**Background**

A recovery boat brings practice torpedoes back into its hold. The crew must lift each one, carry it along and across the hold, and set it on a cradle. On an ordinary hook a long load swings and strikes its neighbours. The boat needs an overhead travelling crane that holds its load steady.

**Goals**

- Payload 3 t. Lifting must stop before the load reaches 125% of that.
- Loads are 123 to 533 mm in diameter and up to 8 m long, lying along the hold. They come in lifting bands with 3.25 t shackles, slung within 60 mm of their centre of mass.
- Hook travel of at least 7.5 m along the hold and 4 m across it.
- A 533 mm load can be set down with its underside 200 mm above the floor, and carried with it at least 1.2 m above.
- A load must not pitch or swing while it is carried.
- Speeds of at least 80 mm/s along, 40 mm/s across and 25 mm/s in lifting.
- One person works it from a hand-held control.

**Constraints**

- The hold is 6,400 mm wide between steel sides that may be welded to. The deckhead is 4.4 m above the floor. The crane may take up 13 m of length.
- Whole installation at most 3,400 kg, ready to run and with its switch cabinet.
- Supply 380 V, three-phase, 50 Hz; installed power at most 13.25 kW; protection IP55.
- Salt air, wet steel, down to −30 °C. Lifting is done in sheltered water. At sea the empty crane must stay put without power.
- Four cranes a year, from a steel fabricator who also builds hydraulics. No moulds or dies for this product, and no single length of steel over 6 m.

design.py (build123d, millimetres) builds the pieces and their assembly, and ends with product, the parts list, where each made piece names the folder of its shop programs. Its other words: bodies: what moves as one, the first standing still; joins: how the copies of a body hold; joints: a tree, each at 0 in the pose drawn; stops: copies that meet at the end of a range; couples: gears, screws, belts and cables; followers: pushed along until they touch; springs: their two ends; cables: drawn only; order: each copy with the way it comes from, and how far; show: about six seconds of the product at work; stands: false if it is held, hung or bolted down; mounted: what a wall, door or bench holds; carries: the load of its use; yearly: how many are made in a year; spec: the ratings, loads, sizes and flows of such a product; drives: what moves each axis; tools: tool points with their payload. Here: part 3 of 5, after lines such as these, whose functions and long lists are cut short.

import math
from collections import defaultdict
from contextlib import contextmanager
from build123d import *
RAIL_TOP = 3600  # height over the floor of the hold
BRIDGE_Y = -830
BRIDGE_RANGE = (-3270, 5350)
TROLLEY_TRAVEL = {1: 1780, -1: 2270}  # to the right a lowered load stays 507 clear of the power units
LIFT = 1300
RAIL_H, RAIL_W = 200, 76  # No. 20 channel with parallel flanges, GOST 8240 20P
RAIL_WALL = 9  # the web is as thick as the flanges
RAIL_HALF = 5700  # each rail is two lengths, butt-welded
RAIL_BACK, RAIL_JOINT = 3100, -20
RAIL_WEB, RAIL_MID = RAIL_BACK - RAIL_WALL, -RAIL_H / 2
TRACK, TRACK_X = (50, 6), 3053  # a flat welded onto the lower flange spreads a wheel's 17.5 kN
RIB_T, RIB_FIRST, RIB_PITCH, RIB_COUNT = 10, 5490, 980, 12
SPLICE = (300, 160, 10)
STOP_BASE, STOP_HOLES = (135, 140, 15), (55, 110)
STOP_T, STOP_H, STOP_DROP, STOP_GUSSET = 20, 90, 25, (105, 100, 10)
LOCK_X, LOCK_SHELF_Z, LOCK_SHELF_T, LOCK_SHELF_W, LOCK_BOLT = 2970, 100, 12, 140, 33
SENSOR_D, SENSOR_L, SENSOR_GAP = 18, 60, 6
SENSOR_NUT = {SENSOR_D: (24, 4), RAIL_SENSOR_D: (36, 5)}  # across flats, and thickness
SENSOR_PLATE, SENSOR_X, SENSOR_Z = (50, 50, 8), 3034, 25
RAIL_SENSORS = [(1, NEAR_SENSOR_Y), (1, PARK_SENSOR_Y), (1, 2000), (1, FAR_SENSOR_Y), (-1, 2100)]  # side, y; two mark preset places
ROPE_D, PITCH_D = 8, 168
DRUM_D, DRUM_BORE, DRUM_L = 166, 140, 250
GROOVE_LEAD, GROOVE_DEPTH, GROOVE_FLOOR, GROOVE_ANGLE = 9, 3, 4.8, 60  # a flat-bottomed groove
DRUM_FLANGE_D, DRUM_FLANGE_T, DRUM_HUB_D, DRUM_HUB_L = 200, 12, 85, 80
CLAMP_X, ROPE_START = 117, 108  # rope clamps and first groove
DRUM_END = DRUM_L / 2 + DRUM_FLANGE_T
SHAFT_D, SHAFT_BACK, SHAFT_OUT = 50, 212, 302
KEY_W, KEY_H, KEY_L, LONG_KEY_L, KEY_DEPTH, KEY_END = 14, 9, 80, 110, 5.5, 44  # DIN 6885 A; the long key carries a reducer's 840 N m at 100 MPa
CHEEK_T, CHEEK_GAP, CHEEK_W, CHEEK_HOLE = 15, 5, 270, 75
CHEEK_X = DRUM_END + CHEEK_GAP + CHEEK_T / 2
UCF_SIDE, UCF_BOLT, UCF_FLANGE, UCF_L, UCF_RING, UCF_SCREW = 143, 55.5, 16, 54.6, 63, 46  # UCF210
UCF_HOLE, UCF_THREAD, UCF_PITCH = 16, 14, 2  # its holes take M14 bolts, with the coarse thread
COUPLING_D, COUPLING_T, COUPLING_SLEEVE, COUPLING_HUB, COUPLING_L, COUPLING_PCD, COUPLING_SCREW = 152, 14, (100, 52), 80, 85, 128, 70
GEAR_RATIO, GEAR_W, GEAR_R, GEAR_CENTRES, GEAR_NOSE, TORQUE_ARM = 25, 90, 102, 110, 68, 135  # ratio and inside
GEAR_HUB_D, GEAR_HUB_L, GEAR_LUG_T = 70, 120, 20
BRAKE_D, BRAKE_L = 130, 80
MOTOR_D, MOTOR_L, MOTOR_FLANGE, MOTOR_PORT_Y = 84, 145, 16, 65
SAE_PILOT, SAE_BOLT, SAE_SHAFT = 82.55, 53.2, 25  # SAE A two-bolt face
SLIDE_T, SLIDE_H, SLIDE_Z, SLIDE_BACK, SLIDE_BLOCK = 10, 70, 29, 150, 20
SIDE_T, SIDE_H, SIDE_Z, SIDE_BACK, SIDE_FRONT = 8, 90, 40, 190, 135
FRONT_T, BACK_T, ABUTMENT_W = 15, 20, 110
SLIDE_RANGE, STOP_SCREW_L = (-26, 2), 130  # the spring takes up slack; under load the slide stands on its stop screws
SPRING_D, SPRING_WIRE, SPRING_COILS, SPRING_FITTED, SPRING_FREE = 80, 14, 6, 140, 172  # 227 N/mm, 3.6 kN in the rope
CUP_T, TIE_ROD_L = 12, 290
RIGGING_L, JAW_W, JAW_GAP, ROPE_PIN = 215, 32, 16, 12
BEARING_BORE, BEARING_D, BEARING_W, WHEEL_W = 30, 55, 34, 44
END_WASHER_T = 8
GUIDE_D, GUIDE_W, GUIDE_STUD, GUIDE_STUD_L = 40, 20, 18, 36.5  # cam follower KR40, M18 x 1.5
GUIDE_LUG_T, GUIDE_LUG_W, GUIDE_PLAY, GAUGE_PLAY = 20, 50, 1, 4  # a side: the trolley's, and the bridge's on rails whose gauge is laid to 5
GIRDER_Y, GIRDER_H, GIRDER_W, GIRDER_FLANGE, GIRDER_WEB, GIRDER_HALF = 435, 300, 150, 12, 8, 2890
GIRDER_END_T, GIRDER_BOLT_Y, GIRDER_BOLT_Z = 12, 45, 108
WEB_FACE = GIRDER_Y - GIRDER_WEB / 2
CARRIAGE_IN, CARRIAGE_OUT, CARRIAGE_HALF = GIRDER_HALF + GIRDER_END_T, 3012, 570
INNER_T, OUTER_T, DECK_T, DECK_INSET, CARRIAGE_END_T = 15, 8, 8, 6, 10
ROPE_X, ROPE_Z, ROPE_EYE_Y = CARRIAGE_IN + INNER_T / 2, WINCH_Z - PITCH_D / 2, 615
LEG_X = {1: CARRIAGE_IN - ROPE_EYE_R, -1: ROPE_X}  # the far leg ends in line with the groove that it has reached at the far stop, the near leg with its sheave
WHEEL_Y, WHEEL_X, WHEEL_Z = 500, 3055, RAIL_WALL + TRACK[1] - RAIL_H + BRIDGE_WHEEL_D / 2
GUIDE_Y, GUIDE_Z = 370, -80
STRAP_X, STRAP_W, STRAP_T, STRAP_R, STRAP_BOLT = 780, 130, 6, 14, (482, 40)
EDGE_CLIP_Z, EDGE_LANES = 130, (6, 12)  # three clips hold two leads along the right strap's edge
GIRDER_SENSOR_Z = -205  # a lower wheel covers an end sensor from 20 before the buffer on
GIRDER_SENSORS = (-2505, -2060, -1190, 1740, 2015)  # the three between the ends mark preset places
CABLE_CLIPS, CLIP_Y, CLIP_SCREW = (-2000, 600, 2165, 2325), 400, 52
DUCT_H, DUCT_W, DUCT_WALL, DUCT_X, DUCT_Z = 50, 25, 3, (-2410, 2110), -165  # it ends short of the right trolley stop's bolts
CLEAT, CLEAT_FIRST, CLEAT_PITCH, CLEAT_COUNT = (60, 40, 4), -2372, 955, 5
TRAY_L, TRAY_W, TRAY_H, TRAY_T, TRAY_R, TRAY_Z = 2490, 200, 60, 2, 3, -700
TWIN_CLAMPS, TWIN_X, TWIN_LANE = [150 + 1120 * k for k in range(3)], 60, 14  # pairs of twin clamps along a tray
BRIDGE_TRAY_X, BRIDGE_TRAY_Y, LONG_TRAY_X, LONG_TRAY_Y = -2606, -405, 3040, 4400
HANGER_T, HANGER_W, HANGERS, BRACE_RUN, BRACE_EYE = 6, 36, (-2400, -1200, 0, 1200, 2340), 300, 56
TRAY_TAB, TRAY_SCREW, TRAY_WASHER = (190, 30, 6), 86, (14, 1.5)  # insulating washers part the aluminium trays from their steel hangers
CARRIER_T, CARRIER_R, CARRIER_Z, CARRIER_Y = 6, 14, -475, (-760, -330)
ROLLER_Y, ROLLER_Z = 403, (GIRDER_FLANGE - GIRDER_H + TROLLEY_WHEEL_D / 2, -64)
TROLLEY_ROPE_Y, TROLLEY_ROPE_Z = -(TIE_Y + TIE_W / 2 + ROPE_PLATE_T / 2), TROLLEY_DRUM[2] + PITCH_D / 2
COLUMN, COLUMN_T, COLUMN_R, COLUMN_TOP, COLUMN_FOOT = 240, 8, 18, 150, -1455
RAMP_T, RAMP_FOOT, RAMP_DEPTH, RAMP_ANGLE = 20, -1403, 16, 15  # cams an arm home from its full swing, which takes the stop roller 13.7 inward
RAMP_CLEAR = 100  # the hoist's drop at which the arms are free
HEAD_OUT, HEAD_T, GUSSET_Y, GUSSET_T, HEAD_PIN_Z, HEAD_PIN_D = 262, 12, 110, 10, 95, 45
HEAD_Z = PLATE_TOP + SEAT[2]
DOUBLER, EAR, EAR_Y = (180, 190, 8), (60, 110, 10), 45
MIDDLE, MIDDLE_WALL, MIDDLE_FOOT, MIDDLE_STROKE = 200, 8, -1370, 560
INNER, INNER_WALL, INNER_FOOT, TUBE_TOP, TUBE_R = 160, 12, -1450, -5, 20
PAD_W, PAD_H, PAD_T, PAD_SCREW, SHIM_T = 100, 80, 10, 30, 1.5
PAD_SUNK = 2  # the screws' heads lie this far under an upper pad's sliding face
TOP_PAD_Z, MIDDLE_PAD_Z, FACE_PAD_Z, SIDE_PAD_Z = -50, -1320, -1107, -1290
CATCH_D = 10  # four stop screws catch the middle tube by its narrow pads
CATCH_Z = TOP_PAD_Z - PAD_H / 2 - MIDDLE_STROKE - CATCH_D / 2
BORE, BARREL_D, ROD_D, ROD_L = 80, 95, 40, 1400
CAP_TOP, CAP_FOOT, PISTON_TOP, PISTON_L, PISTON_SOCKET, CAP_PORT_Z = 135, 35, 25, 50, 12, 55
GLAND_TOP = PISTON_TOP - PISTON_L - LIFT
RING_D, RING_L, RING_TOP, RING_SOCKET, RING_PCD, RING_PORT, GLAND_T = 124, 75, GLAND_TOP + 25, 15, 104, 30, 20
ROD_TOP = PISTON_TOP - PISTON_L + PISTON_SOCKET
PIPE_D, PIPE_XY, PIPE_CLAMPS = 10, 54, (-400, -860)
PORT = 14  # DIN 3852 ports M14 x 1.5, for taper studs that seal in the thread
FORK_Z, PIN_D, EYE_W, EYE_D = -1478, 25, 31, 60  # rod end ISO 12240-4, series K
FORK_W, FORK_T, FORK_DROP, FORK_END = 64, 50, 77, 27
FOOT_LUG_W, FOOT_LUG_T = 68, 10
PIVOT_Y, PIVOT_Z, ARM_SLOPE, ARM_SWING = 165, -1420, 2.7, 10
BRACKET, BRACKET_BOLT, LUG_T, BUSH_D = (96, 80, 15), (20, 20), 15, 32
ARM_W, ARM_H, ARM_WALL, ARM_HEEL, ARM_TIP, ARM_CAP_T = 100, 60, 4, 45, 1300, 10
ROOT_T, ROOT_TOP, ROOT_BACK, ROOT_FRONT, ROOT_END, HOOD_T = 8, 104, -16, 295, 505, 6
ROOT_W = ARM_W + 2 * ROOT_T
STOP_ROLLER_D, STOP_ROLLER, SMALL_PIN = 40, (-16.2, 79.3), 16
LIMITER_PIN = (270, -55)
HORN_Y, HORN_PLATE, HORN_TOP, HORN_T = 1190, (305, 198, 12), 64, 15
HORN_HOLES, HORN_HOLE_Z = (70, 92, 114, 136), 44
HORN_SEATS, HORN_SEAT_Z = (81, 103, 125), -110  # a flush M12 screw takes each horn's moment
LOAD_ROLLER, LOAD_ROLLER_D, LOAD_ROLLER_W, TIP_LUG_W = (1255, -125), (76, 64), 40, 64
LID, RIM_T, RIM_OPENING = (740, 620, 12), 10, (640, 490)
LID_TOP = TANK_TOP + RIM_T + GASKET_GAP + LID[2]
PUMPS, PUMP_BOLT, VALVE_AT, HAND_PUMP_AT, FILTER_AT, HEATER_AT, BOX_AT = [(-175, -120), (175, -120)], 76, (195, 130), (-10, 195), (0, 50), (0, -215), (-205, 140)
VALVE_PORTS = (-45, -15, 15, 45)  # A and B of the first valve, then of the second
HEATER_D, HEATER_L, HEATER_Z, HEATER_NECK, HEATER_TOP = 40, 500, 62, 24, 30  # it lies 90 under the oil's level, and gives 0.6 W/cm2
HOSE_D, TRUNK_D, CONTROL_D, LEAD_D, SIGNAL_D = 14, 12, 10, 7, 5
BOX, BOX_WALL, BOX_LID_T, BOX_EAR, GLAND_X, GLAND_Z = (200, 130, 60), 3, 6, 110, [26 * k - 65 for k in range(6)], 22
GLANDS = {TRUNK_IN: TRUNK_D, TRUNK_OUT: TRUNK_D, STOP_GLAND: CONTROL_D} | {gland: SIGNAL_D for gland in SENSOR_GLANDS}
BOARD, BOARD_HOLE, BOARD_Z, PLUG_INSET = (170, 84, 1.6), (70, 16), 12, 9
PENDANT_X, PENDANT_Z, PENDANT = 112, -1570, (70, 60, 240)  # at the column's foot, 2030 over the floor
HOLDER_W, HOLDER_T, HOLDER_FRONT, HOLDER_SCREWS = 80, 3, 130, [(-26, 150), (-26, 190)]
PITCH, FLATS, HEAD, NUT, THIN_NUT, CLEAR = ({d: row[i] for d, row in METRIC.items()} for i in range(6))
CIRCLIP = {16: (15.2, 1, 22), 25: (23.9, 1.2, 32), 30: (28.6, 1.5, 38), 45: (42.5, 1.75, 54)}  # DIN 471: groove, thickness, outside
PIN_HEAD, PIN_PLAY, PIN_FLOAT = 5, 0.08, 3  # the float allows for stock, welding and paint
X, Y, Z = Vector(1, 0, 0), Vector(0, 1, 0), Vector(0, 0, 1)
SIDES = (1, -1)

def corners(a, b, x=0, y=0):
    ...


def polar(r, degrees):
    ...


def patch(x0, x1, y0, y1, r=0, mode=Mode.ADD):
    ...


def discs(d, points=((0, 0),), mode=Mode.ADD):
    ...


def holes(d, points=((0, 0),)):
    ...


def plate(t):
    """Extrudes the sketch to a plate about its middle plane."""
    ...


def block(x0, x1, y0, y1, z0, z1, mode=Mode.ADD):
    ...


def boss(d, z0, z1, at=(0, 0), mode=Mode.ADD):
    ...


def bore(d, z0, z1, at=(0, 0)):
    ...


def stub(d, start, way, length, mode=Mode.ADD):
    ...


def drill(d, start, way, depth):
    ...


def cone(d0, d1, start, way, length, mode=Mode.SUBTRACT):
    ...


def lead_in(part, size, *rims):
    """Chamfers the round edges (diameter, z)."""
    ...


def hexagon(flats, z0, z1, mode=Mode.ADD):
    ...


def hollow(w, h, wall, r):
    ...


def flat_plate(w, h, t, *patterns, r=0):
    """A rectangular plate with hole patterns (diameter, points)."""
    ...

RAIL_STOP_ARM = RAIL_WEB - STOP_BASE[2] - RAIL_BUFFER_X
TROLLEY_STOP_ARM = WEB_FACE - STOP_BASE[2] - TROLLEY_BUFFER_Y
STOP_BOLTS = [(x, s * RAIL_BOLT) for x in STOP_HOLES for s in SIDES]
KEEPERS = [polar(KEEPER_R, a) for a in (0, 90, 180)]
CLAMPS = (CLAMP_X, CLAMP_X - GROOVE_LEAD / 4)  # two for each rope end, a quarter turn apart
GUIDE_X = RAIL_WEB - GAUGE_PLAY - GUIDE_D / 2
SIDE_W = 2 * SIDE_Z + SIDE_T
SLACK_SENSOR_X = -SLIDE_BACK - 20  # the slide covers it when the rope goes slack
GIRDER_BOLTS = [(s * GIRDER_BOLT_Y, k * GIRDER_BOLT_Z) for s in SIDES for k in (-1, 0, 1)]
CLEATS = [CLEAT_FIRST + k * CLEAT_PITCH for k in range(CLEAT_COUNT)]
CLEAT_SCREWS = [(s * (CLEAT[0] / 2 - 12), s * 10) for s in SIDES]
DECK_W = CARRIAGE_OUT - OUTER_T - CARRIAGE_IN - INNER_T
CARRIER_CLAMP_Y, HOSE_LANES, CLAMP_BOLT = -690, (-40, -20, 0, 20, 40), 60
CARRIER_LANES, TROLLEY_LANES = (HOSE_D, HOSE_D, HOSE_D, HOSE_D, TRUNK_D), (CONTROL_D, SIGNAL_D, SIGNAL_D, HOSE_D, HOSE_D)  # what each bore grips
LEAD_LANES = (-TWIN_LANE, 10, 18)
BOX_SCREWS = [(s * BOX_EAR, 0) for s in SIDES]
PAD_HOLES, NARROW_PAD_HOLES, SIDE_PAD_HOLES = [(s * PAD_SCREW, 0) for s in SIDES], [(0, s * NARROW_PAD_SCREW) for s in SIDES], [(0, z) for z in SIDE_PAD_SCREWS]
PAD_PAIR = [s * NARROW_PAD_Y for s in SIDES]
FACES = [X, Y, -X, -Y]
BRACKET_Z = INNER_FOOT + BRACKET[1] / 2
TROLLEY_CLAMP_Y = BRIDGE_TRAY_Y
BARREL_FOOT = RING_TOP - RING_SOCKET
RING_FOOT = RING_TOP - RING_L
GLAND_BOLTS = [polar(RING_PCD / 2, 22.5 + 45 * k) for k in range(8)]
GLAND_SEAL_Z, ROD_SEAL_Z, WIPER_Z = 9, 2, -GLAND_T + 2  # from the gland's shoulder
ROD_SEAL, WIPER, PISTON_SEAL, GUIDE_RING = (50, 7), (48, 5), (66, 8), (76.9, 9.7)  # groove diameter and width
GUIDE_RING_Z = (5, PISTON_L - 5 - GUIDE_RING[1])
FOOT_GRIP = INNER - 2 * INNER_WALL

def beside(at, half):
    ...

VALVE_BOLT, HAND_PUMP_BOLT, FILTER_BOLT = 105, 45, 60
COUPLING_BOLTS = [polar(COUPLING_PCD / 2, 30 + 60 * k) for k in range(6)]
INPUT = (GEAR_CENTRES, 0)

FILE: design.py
def make_sensor(d):
    with BuildPart() as p:
        boss(d, 0, SENSOR_L - 10)
        boss(12, 0, SENSOR_L)
    return p.part


def make_sensor_nut(d):
    flats, t = SENSOR_NUT[d]
    with BuildPart() as p:
        hexagon(flats, 0, t)
        bore(d, 0, t)
    return p.part


def make_rod_end():
    head = 22
    with BuildPart() as p:
        stub(EYE_D, (-head / 2, 0, 0), X, head)
        stub(32, (-EYE_W / 2, 0, 0), X, EYE_W)
        cone(head - 2, 24, (0, 0, 24), Z, 16, Mode.ADD)
        boss(24, 40, 94)
        drill(PIN_D, (-EYE_W / 2, 0, 0), X, EYE_W)
    return p.part


HOLDING_VALVE = (50, 48, 64)


def make_holding_valve():
    """The origin is its nipple's shoulder on the cylinder's cap."""
    w, d, h = HOLDING_VALVE
    with BuildPart() as p:
        stub(PORT, (-12, 0, 0), X, 14)
        block(0, w, -d / 2, d / 2, -18, h - 18)
        boss(24, h - 18, h + 6, (w / 2 + 4, 0))
        drill(8, (-12, 0, 0), X, 30)
    return p.part


def make_port_elbow():
    """It stands in a corner of the inner tube, as far from the walls as the cylinder's ring."""
    reach = math.hypot(PIPE_XY, PIPE_XY) - RING_D / 2
    with BuildPart() as p:
        stub(PORT, (-12, 0, 0), X, 14)
        block(0, reach, -8, 8, -9, 22)
        boss(16, -9, 22, (reach, 0))
        drill(8, (-12, 0, 0), X, reach + 15)
    return p.part


def make_pipe_clamp():
    reach = math.hypot(PIPE_XY, PIPE_XY)
    with BuildPart() as p:
        with BuildSketch():
            discs(BARREL_D + 3)
            patch(0, reach, -4, 4)
            discs(PIPE_D + 6, [(reach, 0)])
            holes(BARREL_D)
            holes(PIPE_D, [(reach, 0)])
        plate(20)
    return p.part


def clamp_block(half, lanes, sizes, bolts):
    with BuildPart() as p:
        block(-half, half, -15, 15, 0, 30)
        for x, d in zip(lanes, sizes):
            drill(d, (x, -15, 15), Y, 30)
        for x in bolts:
            bore(CLEAR[8], 0, 30, (x, 0))
    return p.part


def make_hose_clamp():
    return clamp_block(CLAMP_BOLT + 10, HOSE_LANES, CARRIER_LANES, (-CLAMP_BOLT, CLAMP_BOLT))


def make_trolley_clamp():
    return clamp_block(CLAMP_BOLT + 10, HOSE_LANES, TROLLEY_LANES, (-CLAMP_BOLT, CLAMP_BOLT))


def make_twin_clamp():
    return clamp_block(TWIN_LANE + 12, (-TWIN_LANE, TWIN_LANE), (HOSE_D, HOSE_D), [0])


def make_lead_clamp():
    return clamp_block(TWIN_LANE + 12, LEAD_LANES, TROLLEY_LANES, [0])


def make_edge_clip():
    """The origin lies on the edge that its screw clamps it to."""
    with BuildPart() as p:
        block(-18, 14, -12, 12, -10, 10)
        block(0, 14, -12, 12, -STRAP_T / 2, STRAP_T / 2, Mode.SUBTRACT)
        boss(10, -20, -10, (7, 0))
        for x in EDGE_LANES:
            drill(SIGNAL_D, (-x, -12, 0), Y, 24)
    return p.part


def make_cable_clip():
    with BuildPart() as p:
        block(-10, 10, -28, 62, 0, 12)
        block(-10, 10, -20, 20, 0, 7, Mode.SUBTRACT)
        bore(CLEAR[6], 0, 12, (0, CLIP_SCREW))
    return p.part


def make_pendant():
    w, d, h = PENDANT
    with BuildPart() as p:
        with BuildSketch():
            RectangleRounded(w, d - 10, 12)
        extrude(amount=h)
        stub(36, (0, d / 2 - 6, h - 30), Y, 22)
        for x, z in [(s * 16, 70 + 40 * k) for s in SIDES for k in range(3)]:
            stub(22, (x, d / 2 - 6, z), Y, 6)
        boss(16, h, h + 18)
    return p.part


BOX_POSTS = corners(BOX[0] / 2 - 7, BOX[1] / 2 - 7)


def make_junction_box():
    w, d, h = BOX
    with BuildPart() as p:
        extrude(hollow(w, d, BOX_WALL, 7), h)
        block(2 - w / 2, w / 2 - 2, 3 - d / 2, d / 2 - 3, 0, BOX_WALL)
        block(-BOX_EAR - 8, BOX_EAR + 8, -12, 12, 0, BOX_WALL)
        for at in BOX_SCREWS:
            bore(CLEAR[6], 0, BOX_WALL, at)
        for at in BOX_POSTS:
            boss(12, 0, h, at)
            bore(4, h - 14, h, at)
        for at in corners(*BOARD_HOLE):
            boss(7, 0, BOARD_Z, at)
            bore(3, BOARD_Z - 8, BOARD_Z, at)
        for (k, s), size in GLANDS.items():
            stub(size + 10, (GLAND_X[k], s * (d / 2 - 1), GLAND_Z), Y * s, 20)
            drill(size, (GLAND_X[k], s * (d / 2 - 5), GLAND_Z), Y * s, 30)
    return p.part


def make_junction_box_lid():
    return flat_plate(*BOX[:2], BOX_LID_T, (CLEAR[4], BOX_POSTS), r=7)


def make_pump_set():
    with BuildPart() as p:
        boss(250, 0, 14)
        boss(176, 0, 400)
        lead_in(p, 12, (176, 400))
        boss(149, -8, 0)
        cone(140, 110, (0, 0, -8), -Z, 50, Mode.ADD)
        block(-42, 42, -45, 45, -125, -50)
        boss(50, -170, -125)
        block(-45, 45, 80, 125, 200, 290)
        for at in corners(PUMP_BOLT, PUMP_BOLT):
            bore(CLEAR[12], 0, 14, at)
    return p.part


def foot_flange(half, width):
    with BuildSketch() as s:
        SlotCenterToCenter(2 * half, width)
        holes(CLEAR[10], beside((0, 0), half))
    extrude(s.sketch, 12)


def make_valve_bank():
    with BuildPart() as p:
        foot_flange(VALVE_BOLT, 26)
        block(-88, 88, -50, 50, 0, 130)
        for z in (35, 95):  # two ISO 4401 size 03 valves with their solenoids
            block(-36, 36, 50, 120, z - 23, z + 23)
            stub(44, (-105, 90, z), X, 210)
        for x in VALVE_PORTS:
            boss(20, 130, 150, (x, 0))
    return p.part


def make_hand_pump():
    """Its lever is put into the socket when the power has failed, and is left out."""
    with BuildPart() as p:
        foot_flange(HAND_PUMP_BOLT, 40)
        boss(56, 0, 150)
        boss(24, 150, 190)
        stub(26, (0, -25, 195), Y, 100)
        boss(18, -165, 0)
    return p.part


def make_return_filter():
    with BuildPart() as p:
        foot_flange(FILTER_BOLT, 30)
        boss(88, 0, 70)
        lead_in(p, 6, (88, 70))
        boss(66, -150, 0)
    return p.part


def make_oil_heater():
    """The origin lies under the lid. Only the lying tube is heated."""
    low = HEATER_Z - LID_TOP + LID[2]
    with BuildPart() as p:
        boss(HEATER_NECK, 0, LID[2] + HEATER_TOP)
        hexagon(36, -10, 0)
        boss(HEATER_NECK, low, -10)
        stub(HEATER_D, (-HEATER_L / 2, 0, low), X, HEATER_L)
    return p.part


def panel_part(hole, d, height, depth):
    """A round part that is clamped in the roof of a power unit."""
    with BuildPart() as p:
        boss(hole + 10, 0, 5)
        boss(d, 5, height)
        lead_in(p, 3, (d, height))
        boss(hole - 0.4, -depth, 0)
    return p.part


def make_stop_button():
    return panel_part(22, 40, 30, 45)


def make_supply_inlet():
    return panel_part(50, 56, 40, 25)


def make_panel_nut(hole):
    with BuildPart() as p:
        hexagon(hole + 8, 0, 6)
        bore(hole - 0.4, 0, 6)
    return p.part


# ---------------------------------------------------------------- putting it together
# Bolts are class 8.8 and cap screws 12.9. All but those in lock nuts go in with thread locker, which also seals the holes in the tanks' lids.
class Frame:
    """A place in the product, with axes of its own."""

    def __init__(self, place):
        self.place = place

    def at(self, *origin, x=None, y=None, z=None):
        if z is None:
            z = Z if y is None else (x or X).cross(y)
        if x is None:
            x = X if abs(z.X) < 0.9 else Y
            x = x - z * x.dot(z)
        return Frame(self.place * Plane(origin or (0, 0, 0), x_dir=x, z_dir=z).location)

    def point(self, *p):
        return [round(v, 3) for v in (self.place * Pos(*p or (0, 0, 0))).position]

    def way(self, v):
        return ((self.place * Pos(v)).position - self.place.position).normalized()


places, bodies, moving = defaultdict(list), defaultdict(list, runway=[]), ["runway"]
joins, joints, stops, couples, springs, cables, drives, order = ([] for _ in range(8))
steps = [order]


def listed(way):
    return [round(v, 6) for v in way]


@contextmanager
def body(name):
    moving.append(name)
    yield name
    moving.pop()


@contextmanager
def group(name, way, travel):
    """What is built aside, and then comes in from that way."""
    steps.append([])
    yield
    done = steps.pop()
    steps[-1].append({"group": name, "steps": done})
    step(["@" + name], way, travel)


def copy_of(piece, frame, on=None):
    places[piece].append(frame.place)
    name = f"{piece}-{len(places[piece])}"
    bodies[on or moving[-1]].append(name)
    return name


def step(names, way, travel):
    first = not any("put" in done for done in steps[-1])
    steps[-1].append({"put": list(names)} if first else {"put": list(names), "from": listed(way), "travel": travel})


def put(piece, frame, way=None, travel=150, on=None, **held):
    """One copy, which comes along its own z unless a way is given; held: weld=[...], press=[...] and so on."""
    name = copy_of(piece, frame, on)
    step([name], way or frame.way(Z), travel)
    joins.extend([name, other, kind] for kind, others in held.items() for other in others)
    return name


def put_unit(frame, parts, way=None, travel=150):
    """The parts (piece, body, and a frame if it differs) of one bought unit."""
    names = [copy_of(piece, *(own or [frame]), on) for piece, on, *own in parts]
    step(names, way or frame.way(Z), travel)
    return names


def screws(kind, d, length, frame, points=((0, 0),), z=0, singly=False):
    """Screws whose heads bear at z on that frame."""
    names = [copy_of(f"{kind} M{d}x{length}", frame.at(*p, z)) for p in points]
    for some in [[name] for name in names] if singly else [names]:
        step(some, frame.way(Z), length + 5)
    return names


def nuts(kind, d, frame, points=((0, 0),), z=0, travel=40):
    names = [copy_of(f"{kind} M{d}", frame.at(*p, z)) for p in points]
    step(names, frame.way(Z), travel)
    return names


def pinned(piece, d, grip, frame, shim=None):
    """A headed pin through a grip that is centred on the frame, and its circlip."""
    name = put(piece, frame.at(0, 0, grip / 2), travel=grip + 20)
    if shim:
        put(shim, frame.at(0, 0, -grip / 2 - 0.2, z=-Z), travel=20)
    put(f"Circlip {d}", frame.at(0, 0, -grip / 2 - PIN_FLOAT - 0.05 - CIRCLIP[d][1]), frame.way(-Z), 20)
    return name


def joint(name, kind, on, frame, **more):
    joints.append({"name": name, "type": kind, "on": on, "moves": name, "at": frame.point(), "axis": listed(frame.way(Z)), **more})
    return name


def run(on, frame, points, r):
    """Points and directions along a polyline whose corners are bent to r."""
    points = [Vector(*frame.point(*p)) for p in points]
    ways = [(b - a).normalized() for a, b in zip(points, points[1:])]
    way_points = [(points[0], ways[0])]
    for p, a, b in zip(points[1:], ways, ways[1:]):
        back = r * math.tan(math.radians(a.get_angle(b) / 2))
        way_points += [(p - a * back, a), (p + b * back, b)]
    way_points.append((points[-1], ways[-1]))
    kept = [w for w, before in zip(way_points, [None, *way_points]) if not before or (w[0] - before[0]).length > 1]
    return [[on, [round(v, 1) for v in p], listed(way)] for p, way in kept]


def cable(d, finish, *runs):
    cables.append({"d": d, "finish": finish, "through": [p for part in runs for p in part]})


RUNWAY = Frame(Pos(0, 0, RAIL_TOP))
BRIDGE = RUNWAY.at(0, BRIDGE_Y, 0)
SIDE_NAME, END_NAME = {1: "right", -1: "left"}, {1: "far", -1: "near"}
DRUM_TURN = 360 / (math.pi * PITCH_D)  # degrees for each millimetre of rope
rails, marks = {}, {}

joint("bridge", "slide", "runway", BRIDGE.at(z=Y), range=list(BRIDGE_RANGE))
joint("trolley", "slide", "bridge", BRIDGE.at(0, 0, ROLLER_Z[0], z=X), range=[-TROLLEY_TRAVEL[-1], TROLLEY_TRAVEL[1]])
joint("hoist", "slide", "trolley", BRIDGE.at(0, 0, GLAND_TOP, z=-Z), range=[0, LIFT])
joint("middle tube", "slide", "trolley", BRIDGE.at(0, 0, FACE_PAD_Z, z=-Z), range=[0, MIDDLE_STROKE])


def bearing_wheel(piece, name, carrier, frame, way, travel, spacers=()):
    """A wheel or sheave with its bearing and circlip."""
    joint(name, "hinge", carrier, frame)
    with group(name, way, travel):
        wheel = put(piece, frame, on=name)
        _, outer = put_unit(frame, [("Bearing inner ring", carrier), ("Bearing outer ring", name)], travel=60)
        joins.append([outer, wheel, "press"])
        put("Bore circlip", frame.at(0, 0, BEARING_W / 2 + 0.05), travel=20, on=name)
        for s in spacers:
            put("Sheave spacer", frame.at(0, 0, s * BEARING_W / 2, z=Z * s), travel=20, on=carrier)


def fit_wheel(piece, name, carrier, frame):
    bearing_wheel(piece, name, carrier, frame, frame.way(Z), 80)
    put("End washer", frame.at(0, 0, (BEARING_W + END_WASHER_T) / 2), travel=30)
    screws("Countersunk screw", 10, 25, frame, z=BEARING_W / 2 + END_WASHER_T)


def fit_guide(name, carrier, frame):
    """A cam follower under the lug that lies on this frame."""
    under = frame.at(0, 0, -GUIDE_LUG_T / 2, z=-Z)
    joint(name, "hinge", carrier, under.at(0, 0, GUIDE_W / 2))
    put_unit(under, [("Guide stud", carrier), ("Guide roller", name)], travel=GUIDE_STUD_L + 2)
    put("Guide nut", frame.at(0, 0, GUIDE_LUG_T / 2), travel=GUIDE_STUD_L - GUIDE_LUG_T + 2)


def fit_stop(name, piece, place, behind, inward, wall, drop):
    """A stop on a web, at that place; behind leads away from its buffer, inward out of the web."""
    frame = place.at(x=behind, y=Z)
    out = round(frame.way(Z).dot(inward))
    with group(name, frame.way(Z * out), 120):
        base = put("Stop base", frame.at(0, 0, out * STOP_BASE[2] / 2))
        arm = frame.at(STOP_T / 2, -drop, out * STOP_BASE[2], x=Z * out, z=-X)
        plate = put(piece, arm, frame.way(Z * out), weld=[base])
        put("Stop gusset", frame.at(STOP_T, -drop, out * STOP_BASE[2], x=X, y=Z * out), behind, weld=[base, plate])
        buffer = put("Buffer", arm.at(RAIL_STOP_ARM if piece == "Rail stop" else TROLLEY_STOP_ARM, 0, STOP_T / 2), travel=30)
    for at in STOP_BOLTS:
        screws("Bolt", 12, 25, frame.at(*at, -out * wall, z=Z * -out))
    return buffer


def fit_sensor(frame, nut_z, piece="Sensor"):
    """The frame is the sensing face."""
    put(piece, frame, travel=SENSOR_L)
    put(piece + " nut", frame.at(0, 0, nut_z), travel=SENSOR_L)


def fit_rope_end(frame, sprung):
    put("Spring anchor" if sprung else "Rigging screw", frame, frame.way(X), 60)
    screws("Bolt", ROPE_PIN, 50, frame, z=JAW_W / 2)
    nuts("Lock nut", ROPE_PIN, frame.at(z=-Z), z=JAW_W / 2, travel=18)


def fit_key(frame, z, length):
    """The frame is that of the shaft."""
    return put("Key" if length == KEY_L else "Long key", frame.at(SHAFT_D / 2 - KEY_DEPTH, 0, z, x=Z, z=X), travel=20)


def fit_coupling_half(frame, piece="Coupling half"):
    put(piece, frame, frame.way(-Z), COUPLING_L + 25)
    screws("Set screw", 8, 12, frame.at(-SHAFT_D / 2 - 12, 0, COUPLING_SCREW, z=-X))


def bolt_coupling(frame):
    screws("Bolt", 10, 40, frame, COUPLING_BOLTS, COUPLING_T, singly=True)
    for at in COUPLING_BOLTS:
        nuts("Lock nut", 10, frame.at(*at, -COUPLING_T, z=-Z), travel=15)

def fit_flange_bearing(frame, fixed, turning, way=None, travel=200):
    put_unit(frame, [("Flange bearing", fixed), ("Flange bearing ring", turning)], way, travel)
    with body(turning):
        screws("Set screw", 8, 8, frame.at(0, SHAFT_D / 2 + 8, UCF_SCREW, z=Y))


def weld_cheeks(frame, base):
    for s in SIDES:
        put("Winch cheek", frame.at(s * CHEEK_X, 0, 0, x=Y, y=Z), Z, weld=[base])


def fit_drum(name, hand, frame, turning, axle, keys):
    """Drum, shaft, bearings and rope keepers between two cheeks; gives the shaft's frame."""
    fixed, shaft = moving[-1], frame.at(x=Z, z=X)
    with body(turning):
        with group(name, Z, 320):
            barrel = put(f"{SIDE_NAME[hand].title()} hand drum", shaft)
            for s in SIDES:
                put("Drum end", frame.at(s * DRUM_END, 0, 0, x=Z, z=X * -s), frame.way(X * s), DRUM_HUB_L + 20, weld=[barrel])
            for s in SIDES:  # the clamps are tightened last, when the ropes are reeved
                for x, way in zip(CLAMPS, (Z, Y * s * hand)):
                    clamp = frame.at(s * x, 0, 0, x=X * s, z=way)
                    put("Rope clamp", clamp, travel=40)
                    screws("Bolt", 8, 25, clamp, z=DRUM_D / 2 + 14)
        with group(name + " shaft", frame.way(-X), 480):
            put(axle, shaft)
            for key in keys[:2]:
                fit_key(shaft, *key)
        for s in SIDES:
            put("Drum spacer", frame.at(s * DRUM_END, 0, 0, z=X * s), travel=220)
    for s in SIDES:
        bearing = frame.at(s * (CHEEK_X + CHEEK_T / 2), 0, 0, x=Y * s, y=Z)
        fit_flange_bearing(bearing, fixed, turning, travel=UCF_L + 10 if s > 0 else 200)
        screws("Bolt", UCF_THREAD, 30, bearing, corners(UCF_BOLT, UCF_BOLT), UCF_FLANGE, singly=True)
    for y, z in KEEPERS:
        put("Rope keeper", frame.at(0, y, z, z=X), Z if z > 1 else frame.way(Y * y), 40)
    for s in SIDES:
        screws("Bolt", 8, 25, frame.at(s * (CHEEK_X + CHEEK_T / 2), 0, 0, x=Y * s, y=Z), KEEPERS)
    with body(turning):
        fit_key(shaft, *keys[2])
    return shaft


def fit_reducer(axis, frame, way):
    """The frame lies on the drum's axis: z toward the motor, x toward the pinion."""
    fixed, up = moving[-1], round(frame.way(Y).Z)
    pinion = frame.at(*INPUT, 0)
    joint(f"{axis} motor", "hinge", fixed, pinion)
    _, hub, gear = put_unit(frame, [("Reducer case", fixed), ("Reducer hub", f"{axis} drum", frame.at(x=Y * up)), ("Reducer pinion", f"{axis} motor", pinion)], way, 300)
    couples.append({"follows": f"{axis} motor", "drive": f"{axis} drum", "ratio": GEAR_RATIO, "between": [gear, hub], "unit": True})


def fit_motor(axis, frame, speed):
    fixed, rotor = moving[-1], f"{axis} motor"
    screws("Bolt", 16, 40, frame, [(-TORQUE_ARM, 0)], GEAR_LUG_T - GEAR_W / 2)
    keyed = frame.at(*INPUT, GEAR_W / 2)
    brake = keyed.at(x=X * round(frame.way(Y).Z))
    motor = brake.at(0, 0, BRAKE_L)
    put_unit(brake, [("Brake case", fixed), ("Brake discs", rotor, keyed)], travel=60)
    by = put_unit(motor, [("Motor case", fixed), ("Motor shaft", rotor, keyed.at(0, 0, BRAKE_L))], travel=60)
    screws("Cap screw", 12, 110, motor, beside((0, 0), SAE_BOLT), MOTOR_FLANGE)
    # 50 cc at 6 MPa gives 38 N m; through 25:1 at 90% and a drum of 168 that is 10 kN, and 17 kN at the 10 MPa of the motor's own relief valves.
    drives.append({"joint": axis, "by": by, "rated": 10000, "peak": 17000, "speed": speed, "brake": True})
    cable(8, "black rubber", run(fixed, motor, [(0, MOTOR_PORT_Y, 60), (0, MOTOR_PORT_Y, 30), (0, 105, 5), (0, 105, -40), (0, BRAKE_D / 2 + 12, -40)], 24))  # brake release
    return motor


def wind(frame, turning, hand, end, turns):
    """The rope that lies on a drum, from the clamp at that end to where it leaves."""
    r, through = PITCH_D / 2, []
    for k in range(round(4 * turns) + 1):
        c, s = polar(1, -end * hand * 90 * k)
        p = (end * (ROPE_START - k * GROOVE_LEAD / 4), -r * s, r * c)
        through.append([turning, frame.point(*p), listed(frame.way(Vector(-end * GROOVE_LEAD / math.pi / PITCH_D, end * hand * c, end * hand * s)))])
    return through


def weld_compensator(frame, piece, toward, carrier):
    """The frame has the sheave at its origin, y up and the ropes toward +x."""
    back = put(piece, frame.at(-SIDE_BACK - BACK_T / 2, 0, 0, y=Y * -toward, x=Z), frame.way(Y * -toward), weld=[carrier])
    sides = [put("Compensator side", frame.at(0, 0, s * SIDE_Z), frame.way(X), weld=[back]) for s in SIDES]
    return back, sides, put("Compensator front", frame.at(SIDE_FRONT + FRONT_T / 2, 0, 0, x=Z, y=Y), frame.way(X), weld=sides)


def fit_compensator(name, frame, way, back, sides):
    fixed, slide, pull = moving[-1], f"{name} slide", frame.at(z=-X)
    joint(slide, "slide", fixed, frame.at(z=X), range=list(SLIDE_RANGE), holds_by="load")
    with body(slide):
        with group(slide, way, 160):
            nut = put("Slide block", frame.at(SLIDE_BLOCK / 2 - SLIDE_BACK + 6, 0, 0, x=Z, y=Y))
            cheeks = [put("Slide cheek", frame.at(0, 0, s * SLIDE_Z), frame.way(Z * s), weld=[nut]) for s in SIDES]
            bearing_wheel("Sheave", f"{name} sheave", slide, frame, frame.way(X), 160, SIDES)
        axle = pinned("Sheave axle", BEARING_BORE, SIDE_W, frame)
        block_face = SLIDE_BACK - 6 - SLIDE_BLOCK
        put("Tie rod", pull.at(0, 0, block_face - THIN_NUT[20] + TIE_ROD_L), travel=TIE_ROD_L)
        nuts("Thin nut", 20, pull.at(0, 0, block_face, z=-Z), travel=14)  # locks the rod
    seat = SIDE_BACK + BACK_T
    spring = put("Compensator spring", pull.at(0, 0, seat), travel=220)
    springs.append({"copy": spring, "from": [fixed, pull.point(0, 0, seat)], "to": [slide, pull.point(0, 0, seat + SPRING_FITTED)]})
    with body(slide):
        put("Spring cup", pull.at(0, 0, seat + SPRING_FITTED + CUP_T, z=-Z), pull.way(Z), 80)
        nuts("Nut", 20, pull, z=seat + SPRING_FITTED + CUP_T, travel=45)
        nuts("Thin nut", 20, pull, z=seat + SPRING_FITTED + CUP_T + NUT[20], travel=30)
    front, head = frame.at(x=Z, z=X), SLIDE_H / 2 + SLIDE_RANGE[1] + STOP_SCREW_L
    for s, cheek in zip(SIDES, cheeks):
        with group(f"{name} stop screw {s + 2}", front.way(Z), STOP_SCREW_L + 10):
            screw, = screws("Bolt", 10, STOP_SCREW_L, front, [(s * SLIDE_Z, 0)], head)
            put("Nut M10", front.at(s * SLIDE_Z, 0, SIDE_FRONT + FRONT_T), front.way(-Z), STOP_SCREW_L)
    stops.extend([{"joint": slide, "at": SLIDE_RANGE[1], "between": [cheek, screw]}, {"joint": slide, "at": SLIDE_RANGE[0], "between": [axle, sides[0]]}])
    return slide


def slack_sensor(frame, side):
    """The sensing face of a compensator's slack-rope sensor"""
    return frame.at(SLACK_SENSOR_X, 0, side * (SIDE_Z - SIDE_T / 2), z=Z * side)


def round_sheave(slide, frame, first):
    """The rope's half turn, from the upper (1) or the lower (-1) side."""
    return [[slide, frame.point(-PITCH_D / 2 * s, first * PITCH_D / 2 * c, 0), listed(frame.way(Vector(-c, -first * s, 0)))] for c, s in (polar(1, a) for a in (0, 90, 180))]


def fit_junction_box(frame):
    put("Junction box", frame)
    screws("Cap screw", 6, 10, frame, BOX_SCREWS, BOX_WALL)
    put("Terminal board", frame.at(0, 0, BOARD_Z), travel=80)
    screws("Pan screw", 3, 6, frame, corners(*BOARD_HOLE), BOARD_Z + BOARD[2])
    put("Junction box lid", frame.at(0, 0, BOX[2] + BOX_LID_T / 2), travel=50)
    screws("Cap screw", 4, 16, frame, BOX_POSTS, BOX[2] + BOX_LID_T)


def fit_hose_clamp(frame, wall, piece="Hose clamp"):
    put(piece, frame, travel=40)
    screws("Cap screw", 8, 45, frame, beside((0, 0), CLAMP_BOLT), 30)
    nuts("Nut", 8, frame.at(z=-Z), beside((0, 0), CLAMP_BOLT), wall)


def weld_tray_tab(seat, hanger):
    """The seat lies under the tray's floor, over that hanger, with its x across the tray."""
    put("Tray tab", seat.at(0, 0, -TRAY_WASHER[1] - TRAY_TAB[2] / 2), weld=[hanger])
    for at in beside((0, 0), TRAY_SCREW):
        put("Tray washer", seat.at(*at, -TRAY_WASHER[1]), travel=20)
    return seat


def fit_tray(frame, way, before, seats):
    """A tray is welded to the one before it, and screwed to its hangers' tabs."""
    tray = put("Tray", frame, way, 300, weld=before)
    for seat in seats:
        for at in beside((0, 0), TRAY_SCREW):
            put("Tray washer", seat.at(*at, TRAY_T), travel=20)
        screws("Cap screw", 6, 10, seat, beside((0, 0), TRAY_SCREW), TRAY_T + TRAY_WASHER[1])
    return tray


# ---- the rails
LOOP_CLAMP_Y = LONG_TRAY_Y - TRAY_L - TWIN_CLAMPS[-1]  # the fixed end of the long rolling loop
for s in SIDES:
    with group(f"{SIDE_NAME[s]} rail", X * s, 600):
        near, far = (RUNWAY.at(s * RAIL_BACK, y, RAIL_MID, x=Z * -s, z=Y) for y in (RAIL_JOINT - RAIL_HALF, RAIL_JOINT))
        rails[s, -1] = put("Near rail", near)
        rails[s, 1] = put("Far rail", far, Y, weld=[rails[s, -1]])
        for e in SIDES:
            put("Rail track", RUNWAY.at(s * TRACK_X, RAIL_JOINT + e * RAIL_HALF / 2, RAIL_WALL + TRACK[1] / 2 - RAIL_H, x=Y), X * -s, weld=[rails[s, e]])
        put("Splice plate", RUNWAY.at(s * (RAIL_BACK + SPLICE[2] / 2), RAIL_JOINT, RAIL_MID, x=Y, y=Z), X * s, weld=[rails[s, -1], rails[s, 1]])
        rib_places = [RIB_FIRST - k * RIB_PITCH for k in range(RIB_COUNT)]
        ribs = [put("Rail rib", RUNWAY.at(s * RAIL_BACK, y, 0, x=X * s, y=Z), X * s, weld=[rails[s, 1 if y > RAIL_JOINT else -1]]) for y in rib_places]
        gussets = [put("Lock gusset", BRIDGE.at(s * RAIL_BACK, e * (LOCK_SHELF_W / 2 - 13), 0, x=X * s, y=Z), Z, weld=[rails[s, -1]]) for e in SIDES]
        put("Lock shelf", BRIDGE.at(s * LOCK_X, 0, LOCK_SHELF_Z + LOCK_SHELF_T / 2, x=X * s), weld=gussets)
        for y in (y for side, y in RAIL_SENSORS if side == s):
            put("Sensor plate", RUNWAY.at(s * SENSOR_X, y, SENSOR_Z, x=Y, y=Z), Z, weld=[rails[s, 1 if y > RAIL_JOINT else -1]])
        if s > 0:
            hangers = {y: put("Long tray hanger", RUNWAY.at(RAIL_BACK, y - (RIB_T + HANGER_T) / 2, 0, x=X, y=Z), -Y, weld=[rib]) for y, rib in list(zip(rib_places, ribs))[2::2]}
            seats = {y: weld_tray_tab(RUNWAY.at(LONG_TRAY_X, y - (RIB_T + HANGER_T) / 2, TRAY_Z), name) for y, name in hangers.items()}
            before = []
            for k in range(4):
                y = LONG_TRAY_Y - k * TRAY_L
                before = [fit_tray(RUNWAY.at(LONG_TRAY_X, y, TRAY_Z, x=X, y=Z), -X, before, [seat for at, seat in seats.items() if y - TRAY_L < at < y])]
            fit_hose_clamp(RUNWAY.at(LONG_TRAY_X, LOOP_CLAMP_Y, TRAY_Z + TRAY_T), TRAY_T)


def weld_carriage(s):
    frame, mid = BRIDGE.at(x=X * s), CARRIAGE_IN + INNER_T + DECK_W / 2
    inner = put("Carriage inner plate", BRIDGE.at(s * ROPE_X, 0, 0, x=Y, y=Z))
    put("Rope lug", BRIDGE.at(s * LEG_X[1], ROPE_EYE_Y, ROPE_Z, x=X * s, y=Y), X * -s, weld=[inner])
    decks = [put("Carriage deck", frame.at(mid, 0, z, x=Y), frame.way(X), weld=[inner]) for z in (-DECK_INSET - DECK_T / 2, DECK_INSET + DECK_T / 2 - GIRDER_H)]
    outer = put("Carriage outer plate", frame.at(CARRIAGE_OUT - OUTER_T / 2, 0, 0, x=Y, y=Z), weld=decks)
    for e in SIDES:
        marks["carriage end", s, e] = put("Carriage end", BRIDGE.at(s * CARRIAGE_IN, e * (CARRIAGE_HALF + CARRIAGE_END_T / 2), 0, x=X * s, y=Z), Y * e, weld=[inner, outer])
    wheels = {e: BRIDGE.at(s * WHEEL_X, e * WHEEL_Y, WHEEL_Z, z=X * s) for e in SIDES}
    guides = {e: BRIDGE.at(s * GUIDE_X, e * GUIDE_Y, GUIDE_Z, x=X * s) for e in SIDES}
    for e in SIDES:
        put("Stub axle", wheels[e], weld=[inner, outer])
        put("Bridge guide lug", guides[e], X * s, weld=[outer])
    put("Lock socket", frame.at(LOCK_X, 0, -DECK_INSET), weld=decks[:1])
    if s > 0:
        put("Hose carrier", BRIDGE.at(x=X, y=Z), -Z, weld=decks[1:])
    else:
        back, sides, _ = weld_compensator(TROLLEY_SHEAVE, "Bridge abutment", 1, decks[1])
        for e in SIDES:
            put("Abutment rib", BRIDGE.at(0, TROLLEY_ROPE_Y + e * (ABUTMENT_W + RIB_T) / 2, 0, x=X, y=Z), Y * e, 60, weld=[back, inner, outer, decks[1]])
        marks["trolley slide"] = fit_compensator("trolley", TROLLEY_SHEAVE, -Z, back, sides)
        fit_sensor(slack_sensor(TROLLEY_SHEAVE, 1), SIDE_T)
    for e in SIDES:
        name = f"{END_NAME[e]} {SIDE_NAME[s]} bridge"
        fit_wheel("Bridge wheel", name + " wheel", "bridge", wheels[e])
        fit_guide(name + " guide", "bridge", guides[e])
        fit_rope_end(BRIDGE.at(s * LEG_X[e], e * ROPE_EYE_Y, ROPE_Z, x=Y * e, z=Z if e > 0 else X * -s), sprung=e > 0)
    if s > 0:
        fit_hose_clamp(BRIDGE.at(LONG_TRAY_X, CARRIER_CLAMP_Y, CARRIER_Z), CARRIER_T)


def weld_girder(e):
    web = put(f"{END_NAME[e].title()} web", BRIDGE.at(0, e * GIRDER_Y, -GIRDER_H / 2, x=X, y=Z))
    top = put(f"{END_NAME[e].title()} top flange", BRIDGE.at(0, e * GIRDER_Y, -GIRDER_FLANGE / 2, x=X, y=Y * e), Z, weld=[web])
    bottom = put("Bottom flange", BRIDGE.at(0, e * GIRDER_Y, GIRDER_FLANGE / 2 - GIRDER_H, x=X, y=Y * e), -Z, weld=[web])
    for s in SIDES:
        put("Girder end", BRIDGE.at(s * (GIRDER_HALF + GIRDER_END_T / 2), e * GIRDER_Y, -GIRDER_H / 2, x=Y, y=Z), X * s, weld=[web, top, bottom])
    if e < 0:
        hangers = {x: put("Tray hanger", BRIDGE.at(x, 0, 0, x=Y, y=Z), -Z, weld=[bottom]) for x in HANGERS}
        put("Tray brace", BRIDGE.at(HANGERS[0] + HANGER_T / 2, -GIRDER_Y - (GIRDER_W + HANGER_T) / 2, 0, x=X, y=Z), -Y, weld=[bottom, hangers[HANGERS[0]]])
        seats = {x: weld_tray_tab(BRIDGE.at(x, BRIDGE_TRAY_Y, TRAY_Z, x=Y), name) for x, name in hangers.items()}
        before = []
        for k in range(2):
            x = BRIDGE_TRAY_X + k * TRAY_L
            before = [fit_tray(BRIDGE.at(x, BRIDGE_TRAY_Y, TRAY_Z, x=Y, y=Z), Y, before, [seat for at, seat in seats.items() if x < at < x + TRAY_L])]
        for along in TWIN_CLAMPS:
            floor = BRIDGE.at(BRIDGE_TRAY_X + TRAY_L + along, BRIDGE_TRAY_Y, TRAY_Z, x=Y)
            for piece, at in zip(("Twin clamp", "Lead clamp"), beside((0, 0), TWIN_X)):
                put(piece, floor.at(*at, TRAY_T), travel=70)
            screws("Cap screw", 8, 40, floor, beside((0, 0), TWIN_X), TRAY_T + 30)
            nuts("Nut", 8, floor.at(z=-Z), beside((0, 0), TWIN_X))
        face = BRIDGE.at(0, -GIRDER_Y - GIRDER_WEB / 2, DUCT_Z, x=X, y=Z)
        put("Cable duct", face.at(DUCT_X[0], 0, 0, x=Y, z=X), -Y)
        for x in CLEATS:
            put("Duct cleat", face.at(x, 0, DUCT_WALL + CLEAT[2] / 2), travel=40)
            screws("Cap screw", 6, 14, face.at(x, 0, 0), CLEAT_SCREWS, DUCT_WALL + CLEAT[2])
    else:
        for x in GIRDER_SENSORS:
            fit_sensor(BRIDGE.at(x, WEB_FACE - 2, GIRDER_SENSOR_Z, z=Y), GIRDER_WEB + 2)
        for x in CABLE_CLIPS:
            put("Cable clip", BRIDGE.at(x, CLIP_Y, 0), travel=30)
            screws("Cap screw", 6, 20, BRIDGE, [(x, CLIP_Y + CLIP_SCREW)], 12)


def bolt_girder(s, e):
    """Each bolt is brought in from the side, between the flanges."""
    for y, z in GIRDER_BOLTS:
        name = copy_of("Bolt M12x25", BRIDGE.at(s * GIRDER_HALF, e * GIRDER_Y + y, z - GIRDER_H / 2, x=Y, z=X * -s))
        steps[-1].append({"put": [name], "path": [[-50 * s, 0, 0], [0, math.copysign(80, y), 0]]})


PADS = {"Upper pad": (1, "Pad shim", [0]), "Lower pad": (-1, "Pad shim", [0]), "Narrow pad": (1, "Narrow shim", PAD_PAIR), "Side pad": (-1, "Side shim", PAD_PAIR)}


def fit_pads(piece, half, z, way, travel, faces=FACES):
    """Shims and pads on each face, outside (1) or inside (-1) a tube."""
    out, shim, lanes = PADS[piece]
    for face in faces:
        for lane in lanes:
            frame = BRIDGE.at(*(face * half + Z * z), x=Z.cross(face), z=face).at(lane, 0, 0)
            put(shim, frame.at(0, 0, out * SHIM_T / 2), way or face, travel)
            yield frame, put(piece, frame.at(0, 0, out * (SHIM_T + PAD_T / 2)), way or face, travel)


def build_cylinder():
    with body("trolley"):
        barrel = put("Cylinder barrel", BRIDGE.at(0, 0, BARREL_FOOT))
        marks["cap"] = put("Cylinder cap", BRIDGE, weld=[barrel])
        put("Cylinder ring", BRIDGE.at(0, 0, RING_FOOT), -Z, weld=[barrel])
    with body("hoist"), group("ram", -Z, LIFT + 200):
        foot = PISTON_TOP - PISTON_L
        piston = marks["piston"] = put("Piston", BRIDGE.at(0, 0, foot))
        put("Piston seal", BRIDGE.at(0, 0, foot + (PISTON_L - PISTON_SEAL[1]) / 2 + 0.6), travel=40)
        for z, way in zip(GUIDE_RING_Z, (-Z, Z)):
            put("Guide ring", BRIDGE.at(0, 0, foot + z + 0.1), way, 20)
        put("Rod O ring", BRIDGE.at(0, 0, foot + 6), -Z, 20)
        put("Piston rod", BRIDGE.at(0, 0, ROD_TOP), -Z, 40)
        screws("Cap screw", 20, 55, BRIDGE, z=PISTON_TOP - 21)
    with body("trolley"):
        gland = BRIDGE.at(0, 0, RING_FOOT)
        with group("gland", -Z, 160):
            marks["gland"] = put("Cylinder gland", gland)
            put("Gland O ring", gland.at(0, 0, GLAND_SEAL_Z), travel=60)
            put("Rod seal", gland.at(0, 0, ROD_SEAL_Z + 0.5), -Z, 40)
            put("Rod wiper", gland.at(0, 0, WIPER_Z + 0.3), -Z, 20)
        for at in GLAND_BOLTS:
            screws("Cap screw", 8, 35, gland.at(*at, -GLAND_T, z=-Z))
        diagonal = (X + Y).normalized()
        for z in PIPE_CLAMPS[::-1]:
            put("Pipe clamp", BRIDGE.at(0, 0, z, x=diagonal), Z, CAP_TOP - z + 20, clamp=[barrel])
        put("Holding valve", BRIDGE.at(BARREL_D / 2, 0, CAP_PORT_Z), X, 30)
        put("Port elbow", BRIDGE.at(*polar(RING_D / 2, 45), RING_FOOT + RING_PORT, x=diagonal), diagonal, 30)
    with body("hoist"), group("rod end", -Z, 50):
        put("Rod end", BRIDGE.at(0, 0, FORK_Z))
        put("Rod end nut", BRIDGE.at(0, 0, ROD_TOP - ROD_L - THIN_NUT[24]), travel=50)
    # The ring between 80 and 40 gives 47 kN at 12.5 MPa, and 67.8 kN at the pumps' 18. Load and tubes take 32 kN, and camming home an arm under a load 75 off centre 13 more.
    # The lowering side is relieved at 4 MPa: the rod pushes with 20 kN at most, and would buckle at 54.
    drives.append({"joint": "hoist", "by": [barrel, piston], "rated": 47000, "peak": 67800, "speed": 33, "brake": True})


def build_inner_tube():
    tube = put("Inner tube", BRIDGE)
    for s in SIDES:
        put("Foot lug", BRIDGE.at(s * (FOOT_GRIP - FOOT_LUG_T) / 2, 0, FORK_Z, x=Y, y=Z), -Z, weld=[tube])
    for frame, _ in fit_pads("Upper pad", INNER / 2, TOP_PAD_Z, None, 30):
        screws("Countersunk screw", 8, 18, frame, PAD_HOLES, SHIM_T + PAD_T - PAD_SUNK)
    with group("cylinder", Z, 1700):
        build_cylinder()
    pivot = BRIDGE.at(0, 0, FORK_Z, z=X)
    joint("fork", "hinge", "hoist", pivot, range=[-15, 15], holds_by="load")
    put("Fork", BRIDGE.at(0, 0, FORK_Z, x=X, y=Z), -Z, on="fork")
    for s in SIDES:
        put("Fork spacer", BRIDGE.at(s * (FORK_W / 2 + 0.5), 0, FORK_Z, z=X * s), -Z)
    pinned("Fork pin", PIN_D, FOOT_GRIP, pivot)


def fit_yoke():
    cardan = BRIDGE.at(0, 0, FORK_Z - FORK_DROP, z=Y)
    joint("yoke", "hinge", "fork", cardan, range=[-20, 20], holds_by="load")
    marks["yoke"] = put("Yoke", BRIDGE.at(0, 0, FORK_Z - FORK_DROP, x=X, y=Z), -Z, on="yoke")
    with body("fork"):
        pinned("Yoke pin", PIN_D, FORK_T, cardan)


def build_column():
    halves = [put("Far column half", BRIDGE)]
    halves.append(put("Column half", BRIDGE.at(x=-X), -Y, weld=halves[:1]))
    for s, half in zip(SIDES, halves):
        frame = BRIDGE.at(x=X * s)
        base = put("Head base", frame.at(0, 0, HEAD_Z + HEAD_T / 2), X * s, weld=halves)
        for e, other in zip(SIDES, halves):
            put("Head gusset", BRIDGE.at(0, e * GUSSET_Y, 0, x=X * s, y=Z), X * s, weld=[base, other])
        put("Roller ramp", BRIDGE.at(0, s * (COLUMN / 2 - COLUMN_T + RAMP_T / 2), RAMP_FOOT, x=X * -s, y=Z), Y * s, weld=[half])
        put("Pad doubler", BRIDGE.at(0, s * (COLUMN + DOUBLER[2]) / 2, FACE_PAD_Z, z=Y * s), weld=[half])
        put("Lock ear", BRIDGE.at(s * (COLUMN + EAR[2]) / 2, EAR_Y, INNER_FOOT - 22, x=Y, y=Z), X * s, weld=halves[:1])
    put("Trolley hose arm", BRIDGE.at(0, 0, CARRIER_Z - 4), -Y, weld=halves[1:])
    for frame, _ in fit_pads("Lower pad", COLUMN / 2 - COLUMN_T, FACE_PAD_Z, -Z, 400, [Y, -Y]):
        screws("Countersunk screw", 8, 25, frame, PAD_HOLES, COLUMN_T + DOUBLER[2])
    for frame, _ in fit_pads("Lower pad", COLUMN / 2 - COLUMN_T, MIDDLE_PAD_Z, -Z, 250, [Y, -Y]):
        screws("Countersunk screw", 8, 30, frame, PAD_HOLES, RAMP_T - 0.2)
    for frame, _ in fit_pads("Side pad", COLUMN / 2 - COLUMN_T, SIDE_PAD_Z, -Z, 300, [X, -X]):
        screws("Bolt", 8, 18, frame, SIDE_PAD_HOLES, COLUMN_T)
        catch, = screws("Cap screw", CATCH_D, 16, frame.at(0, CATCH_Z - SIDE_PAD_Z, 0), z=COLUMN_T)
    with body("middle tube"), group("middle tube", Z, 1700):
        marks["middle"] = put("Middle tube", BRIDGE)
        for frame, _ in fit_pads("Lower pad", MIDDLE / 2 - MIDDLE_WALL, MIDDLE_PAD_Z, -Z, 120):
            screws("Countersunk screw", 8, 18, frame, PAD_HOLES, MIDDLE_WALL - 0.2)
        for piece, faces, points in (("Upper pad", [Y, -Y], PAD_HOLES), ("Narrow pad", [X, -X], NARROW_PAD_HOLES)):
            for frame, pad in fit_pads(piece, MIDDLE / 2, TOP_PAD_Z, None, 30, faces):
                screws("Countersunk screw", 8, 16, frame, points, SHIM_T + PAD_T - PAD_SUNK)  # their tips end inside the wall, on which the inner tube's pads run
        stops.append({"joint": "middle tube", "at": MIDDLE_STROKE, "between": [pad, catch]})
    with body("hoist"), group("inner tube", Z, 1900):
        build_inner_tube()
    for e in SIDES:
        put("Head spacer", BRIDGE.at(0, e * (BARREL_D / 2 + 0.5), HEAD_PIN_Z, z=Y * e), Z)
    pinned("Head pin", HEAD_PIN_D, COLUMN, BRIDGE.at(0, 0, HEAD_PIN_Z, z=-Y), "Head shim")
    fit_yoke()
    for e in SIDES:
        fit_arm_bracket(e)
    fit_hose_clamp(BRIDGE.at(0, TROLLEY_CLAMP_Y, CARRIER_Z, x=Y), CARRIER_T + 2, "Trolley clamp")
    fit_sensor(TOP_SENSOR_FACE, COLUMN / 2 - MIDDLE / 2 - SENSOR_GAP)


def fit_pendant():
    with group("pendant holder", Y, 100):
        pocket = put("Pendant holder", POCKET)
        floor = put("Pendant floor", POCKET.at(0, 0, -HOLDER_T / 2), -Z, weld=[pocket])
    for x, z in HOLDER_SCREWS:
        put("Cap screw M6x10", POCKET.at(x, HOLDER_T - HOLDER_W / 2, z, z=Y), travel=HOLDER_W + 10)
    put("Pendant", POCKET, travel=HOLDER_FRONT + HOLDER_W + 10, rests=[floor])


def arm_root(e):
    return BRIDGE.at(x=X * e).at(0, PIVOT_Y, PIVOT_Z)


def fit_arm_bracket(e):
    """The hoist is run down for this, so that the bracket stands clear of the ramp."""
    root = arm_root(e)
    face = root.at(0, INNER / 2 - PIVOT_Y, BRACKET_Z - PIVOT_Z, z=Y)
    with body("hoist"):
        with group(f"{END_NAME[e]} arm bracket", Y * e, 100):
            base = put("Arm bracket", face.at(0, 0, BRACKET[2] / 2))
            lugs = [put("Arm lug", root.at(s * (BRACKET[0] - LUG_T) / 2, 0, 0, x=Y, y=Z), Y * e, weld=[base]) for s in SIDES]
            for s, lug in zip(SIDES, lugs):
                put("Arm bush", root.at(s * BRACKET[0] / 2, 0, 0, z=X * s), travel=30, press=[lug])
        screws("Cap screw", 12, 30, face, corners(*BRACKET_BOLT), BRACKET[2])
    for done in steps[-1][-2:]:
        done["aside"] = {copy: [0, 0, RAMP_CLEAR] for copy in bodies["trolley"] + bodies["middle tube"]}
    marks["arm lug", e] = lugs[0]


def fit_arm(e):
    name, root = f"{END_NAME[e]} arm", arm_root(e)
    arm = root.at(x=X, y=Vector(0, *polar(1, -ARM_SLOPE)))
    joint(name, "hinge", "hoist", root.at(z=X), range=[0, ARM_SWING], after={"hoist": RAMP_CLEAR}, holds_by="load")  # a load that hangs askew lifts it, and it falls back
    along, across, up = arm.way(Y), arm.way(X), arm.way(Z)
    with body(name):
        with group(name, along, 200):
            tube = put("Arm tube", arm.at(0, ARM_HEEL + ARM_CAP_T, 0, x=-X, z=Y))
            heel = put("Arm cap", arm.at(0, ARM_HEEL + ARM_CAP_T / 2, 0, z=-Y), weld=[tube])
            put("Arm cap", arm.at(0, ARM_TIP - ARM_CAP_T / 2, 0, z=Y), weld=[tube])
            cheeks = [put("Root cheek", arm.at(s * (ARM_W + ROOT_T) / 2, 0, 0, x=Y, y=Z), across * s, weld=[tube]) for s in SIDES]
            put("Root web", arm.at(0, ROOT_FRONT - 30, (ROOT_TOP + ARM_H / 2) / 2, x=X, y=Z), up, weld=[tube, *cheeks])
            put("Root hood", arm.at(0, (ROOT_FRONT + ROOT_BACK) / 2, ROOT_TOP + HOOD_T / 2), weld=cheeks)
            put("Horn plate", arm.at(0, HORN_Y, 0, x=X, y=Z), up, 250, weld=[tube])
            for s in SIDES:
                put("Roller lug", arm.at(s * (ARM_W + ROOT_T) / 2, *LOAD_ROLLER, x=Y, y=Z), -up, weld=[tube])
            for s, piece in zip(SIDES, ("Right horn", "Horn")):
                front = arm.at(0, HORN_Y + HORN_PLATE[2] / 2 + HORN_T, 0)
                put(piece, front.at(0, -HORN_T / 2, 0, x=-X, y=Z), along)
                screws("Countersunk screw", 12, 25, front.at(s * HORN_SEATS[-1], 0, HORN_SEAT_Z, z=Y))
                screws("Cap screw", 10, 25, front.at(0, 0, HORN_HOLE_Z, z=Y), [(s * x, 0) for x in HORN_HOLES[2:]])
            for s in SIDES:
                roller = arm.at(s * (ARM_W / 2 - LOAD_ROLLER_W - 0.7), *LOAD_ROLLER, z=X * s)
                put("Load roller", roller, -up, on=joint(f"{name} roller {SIDE_NAME[s * e]}", "hinge", name, roller))
            pinned("Roller pin", SMALL_PIN, ROOT_W, arm.at(0, *LOAD_ROLLER, z=X * -e))
            roller = arm.at(0, *STOP_ROLLER, z=X * -e)
            put("Stop roller", roller.at(0, 0, 1 - ARM_W / 2), -along, 60, on=joint(f"{name} stop roller", "hinge", name, roller))
            pinned("Roller pin", SMALL_PIN, ROOT_W, roller)
            pinned("Limiter pin", SMALL_PIN, ROOT_W, arm.at(0, *LIMITER_PIN, z=X * -e))
        pinned("Arm pin", PIN_D, ROOT_W, arm.at(z=X * -e))
    stops.extend({"joint": name, "at": at, "between": [heel, marks["arm lug", e]]} for at in (0, ARM_SWING))
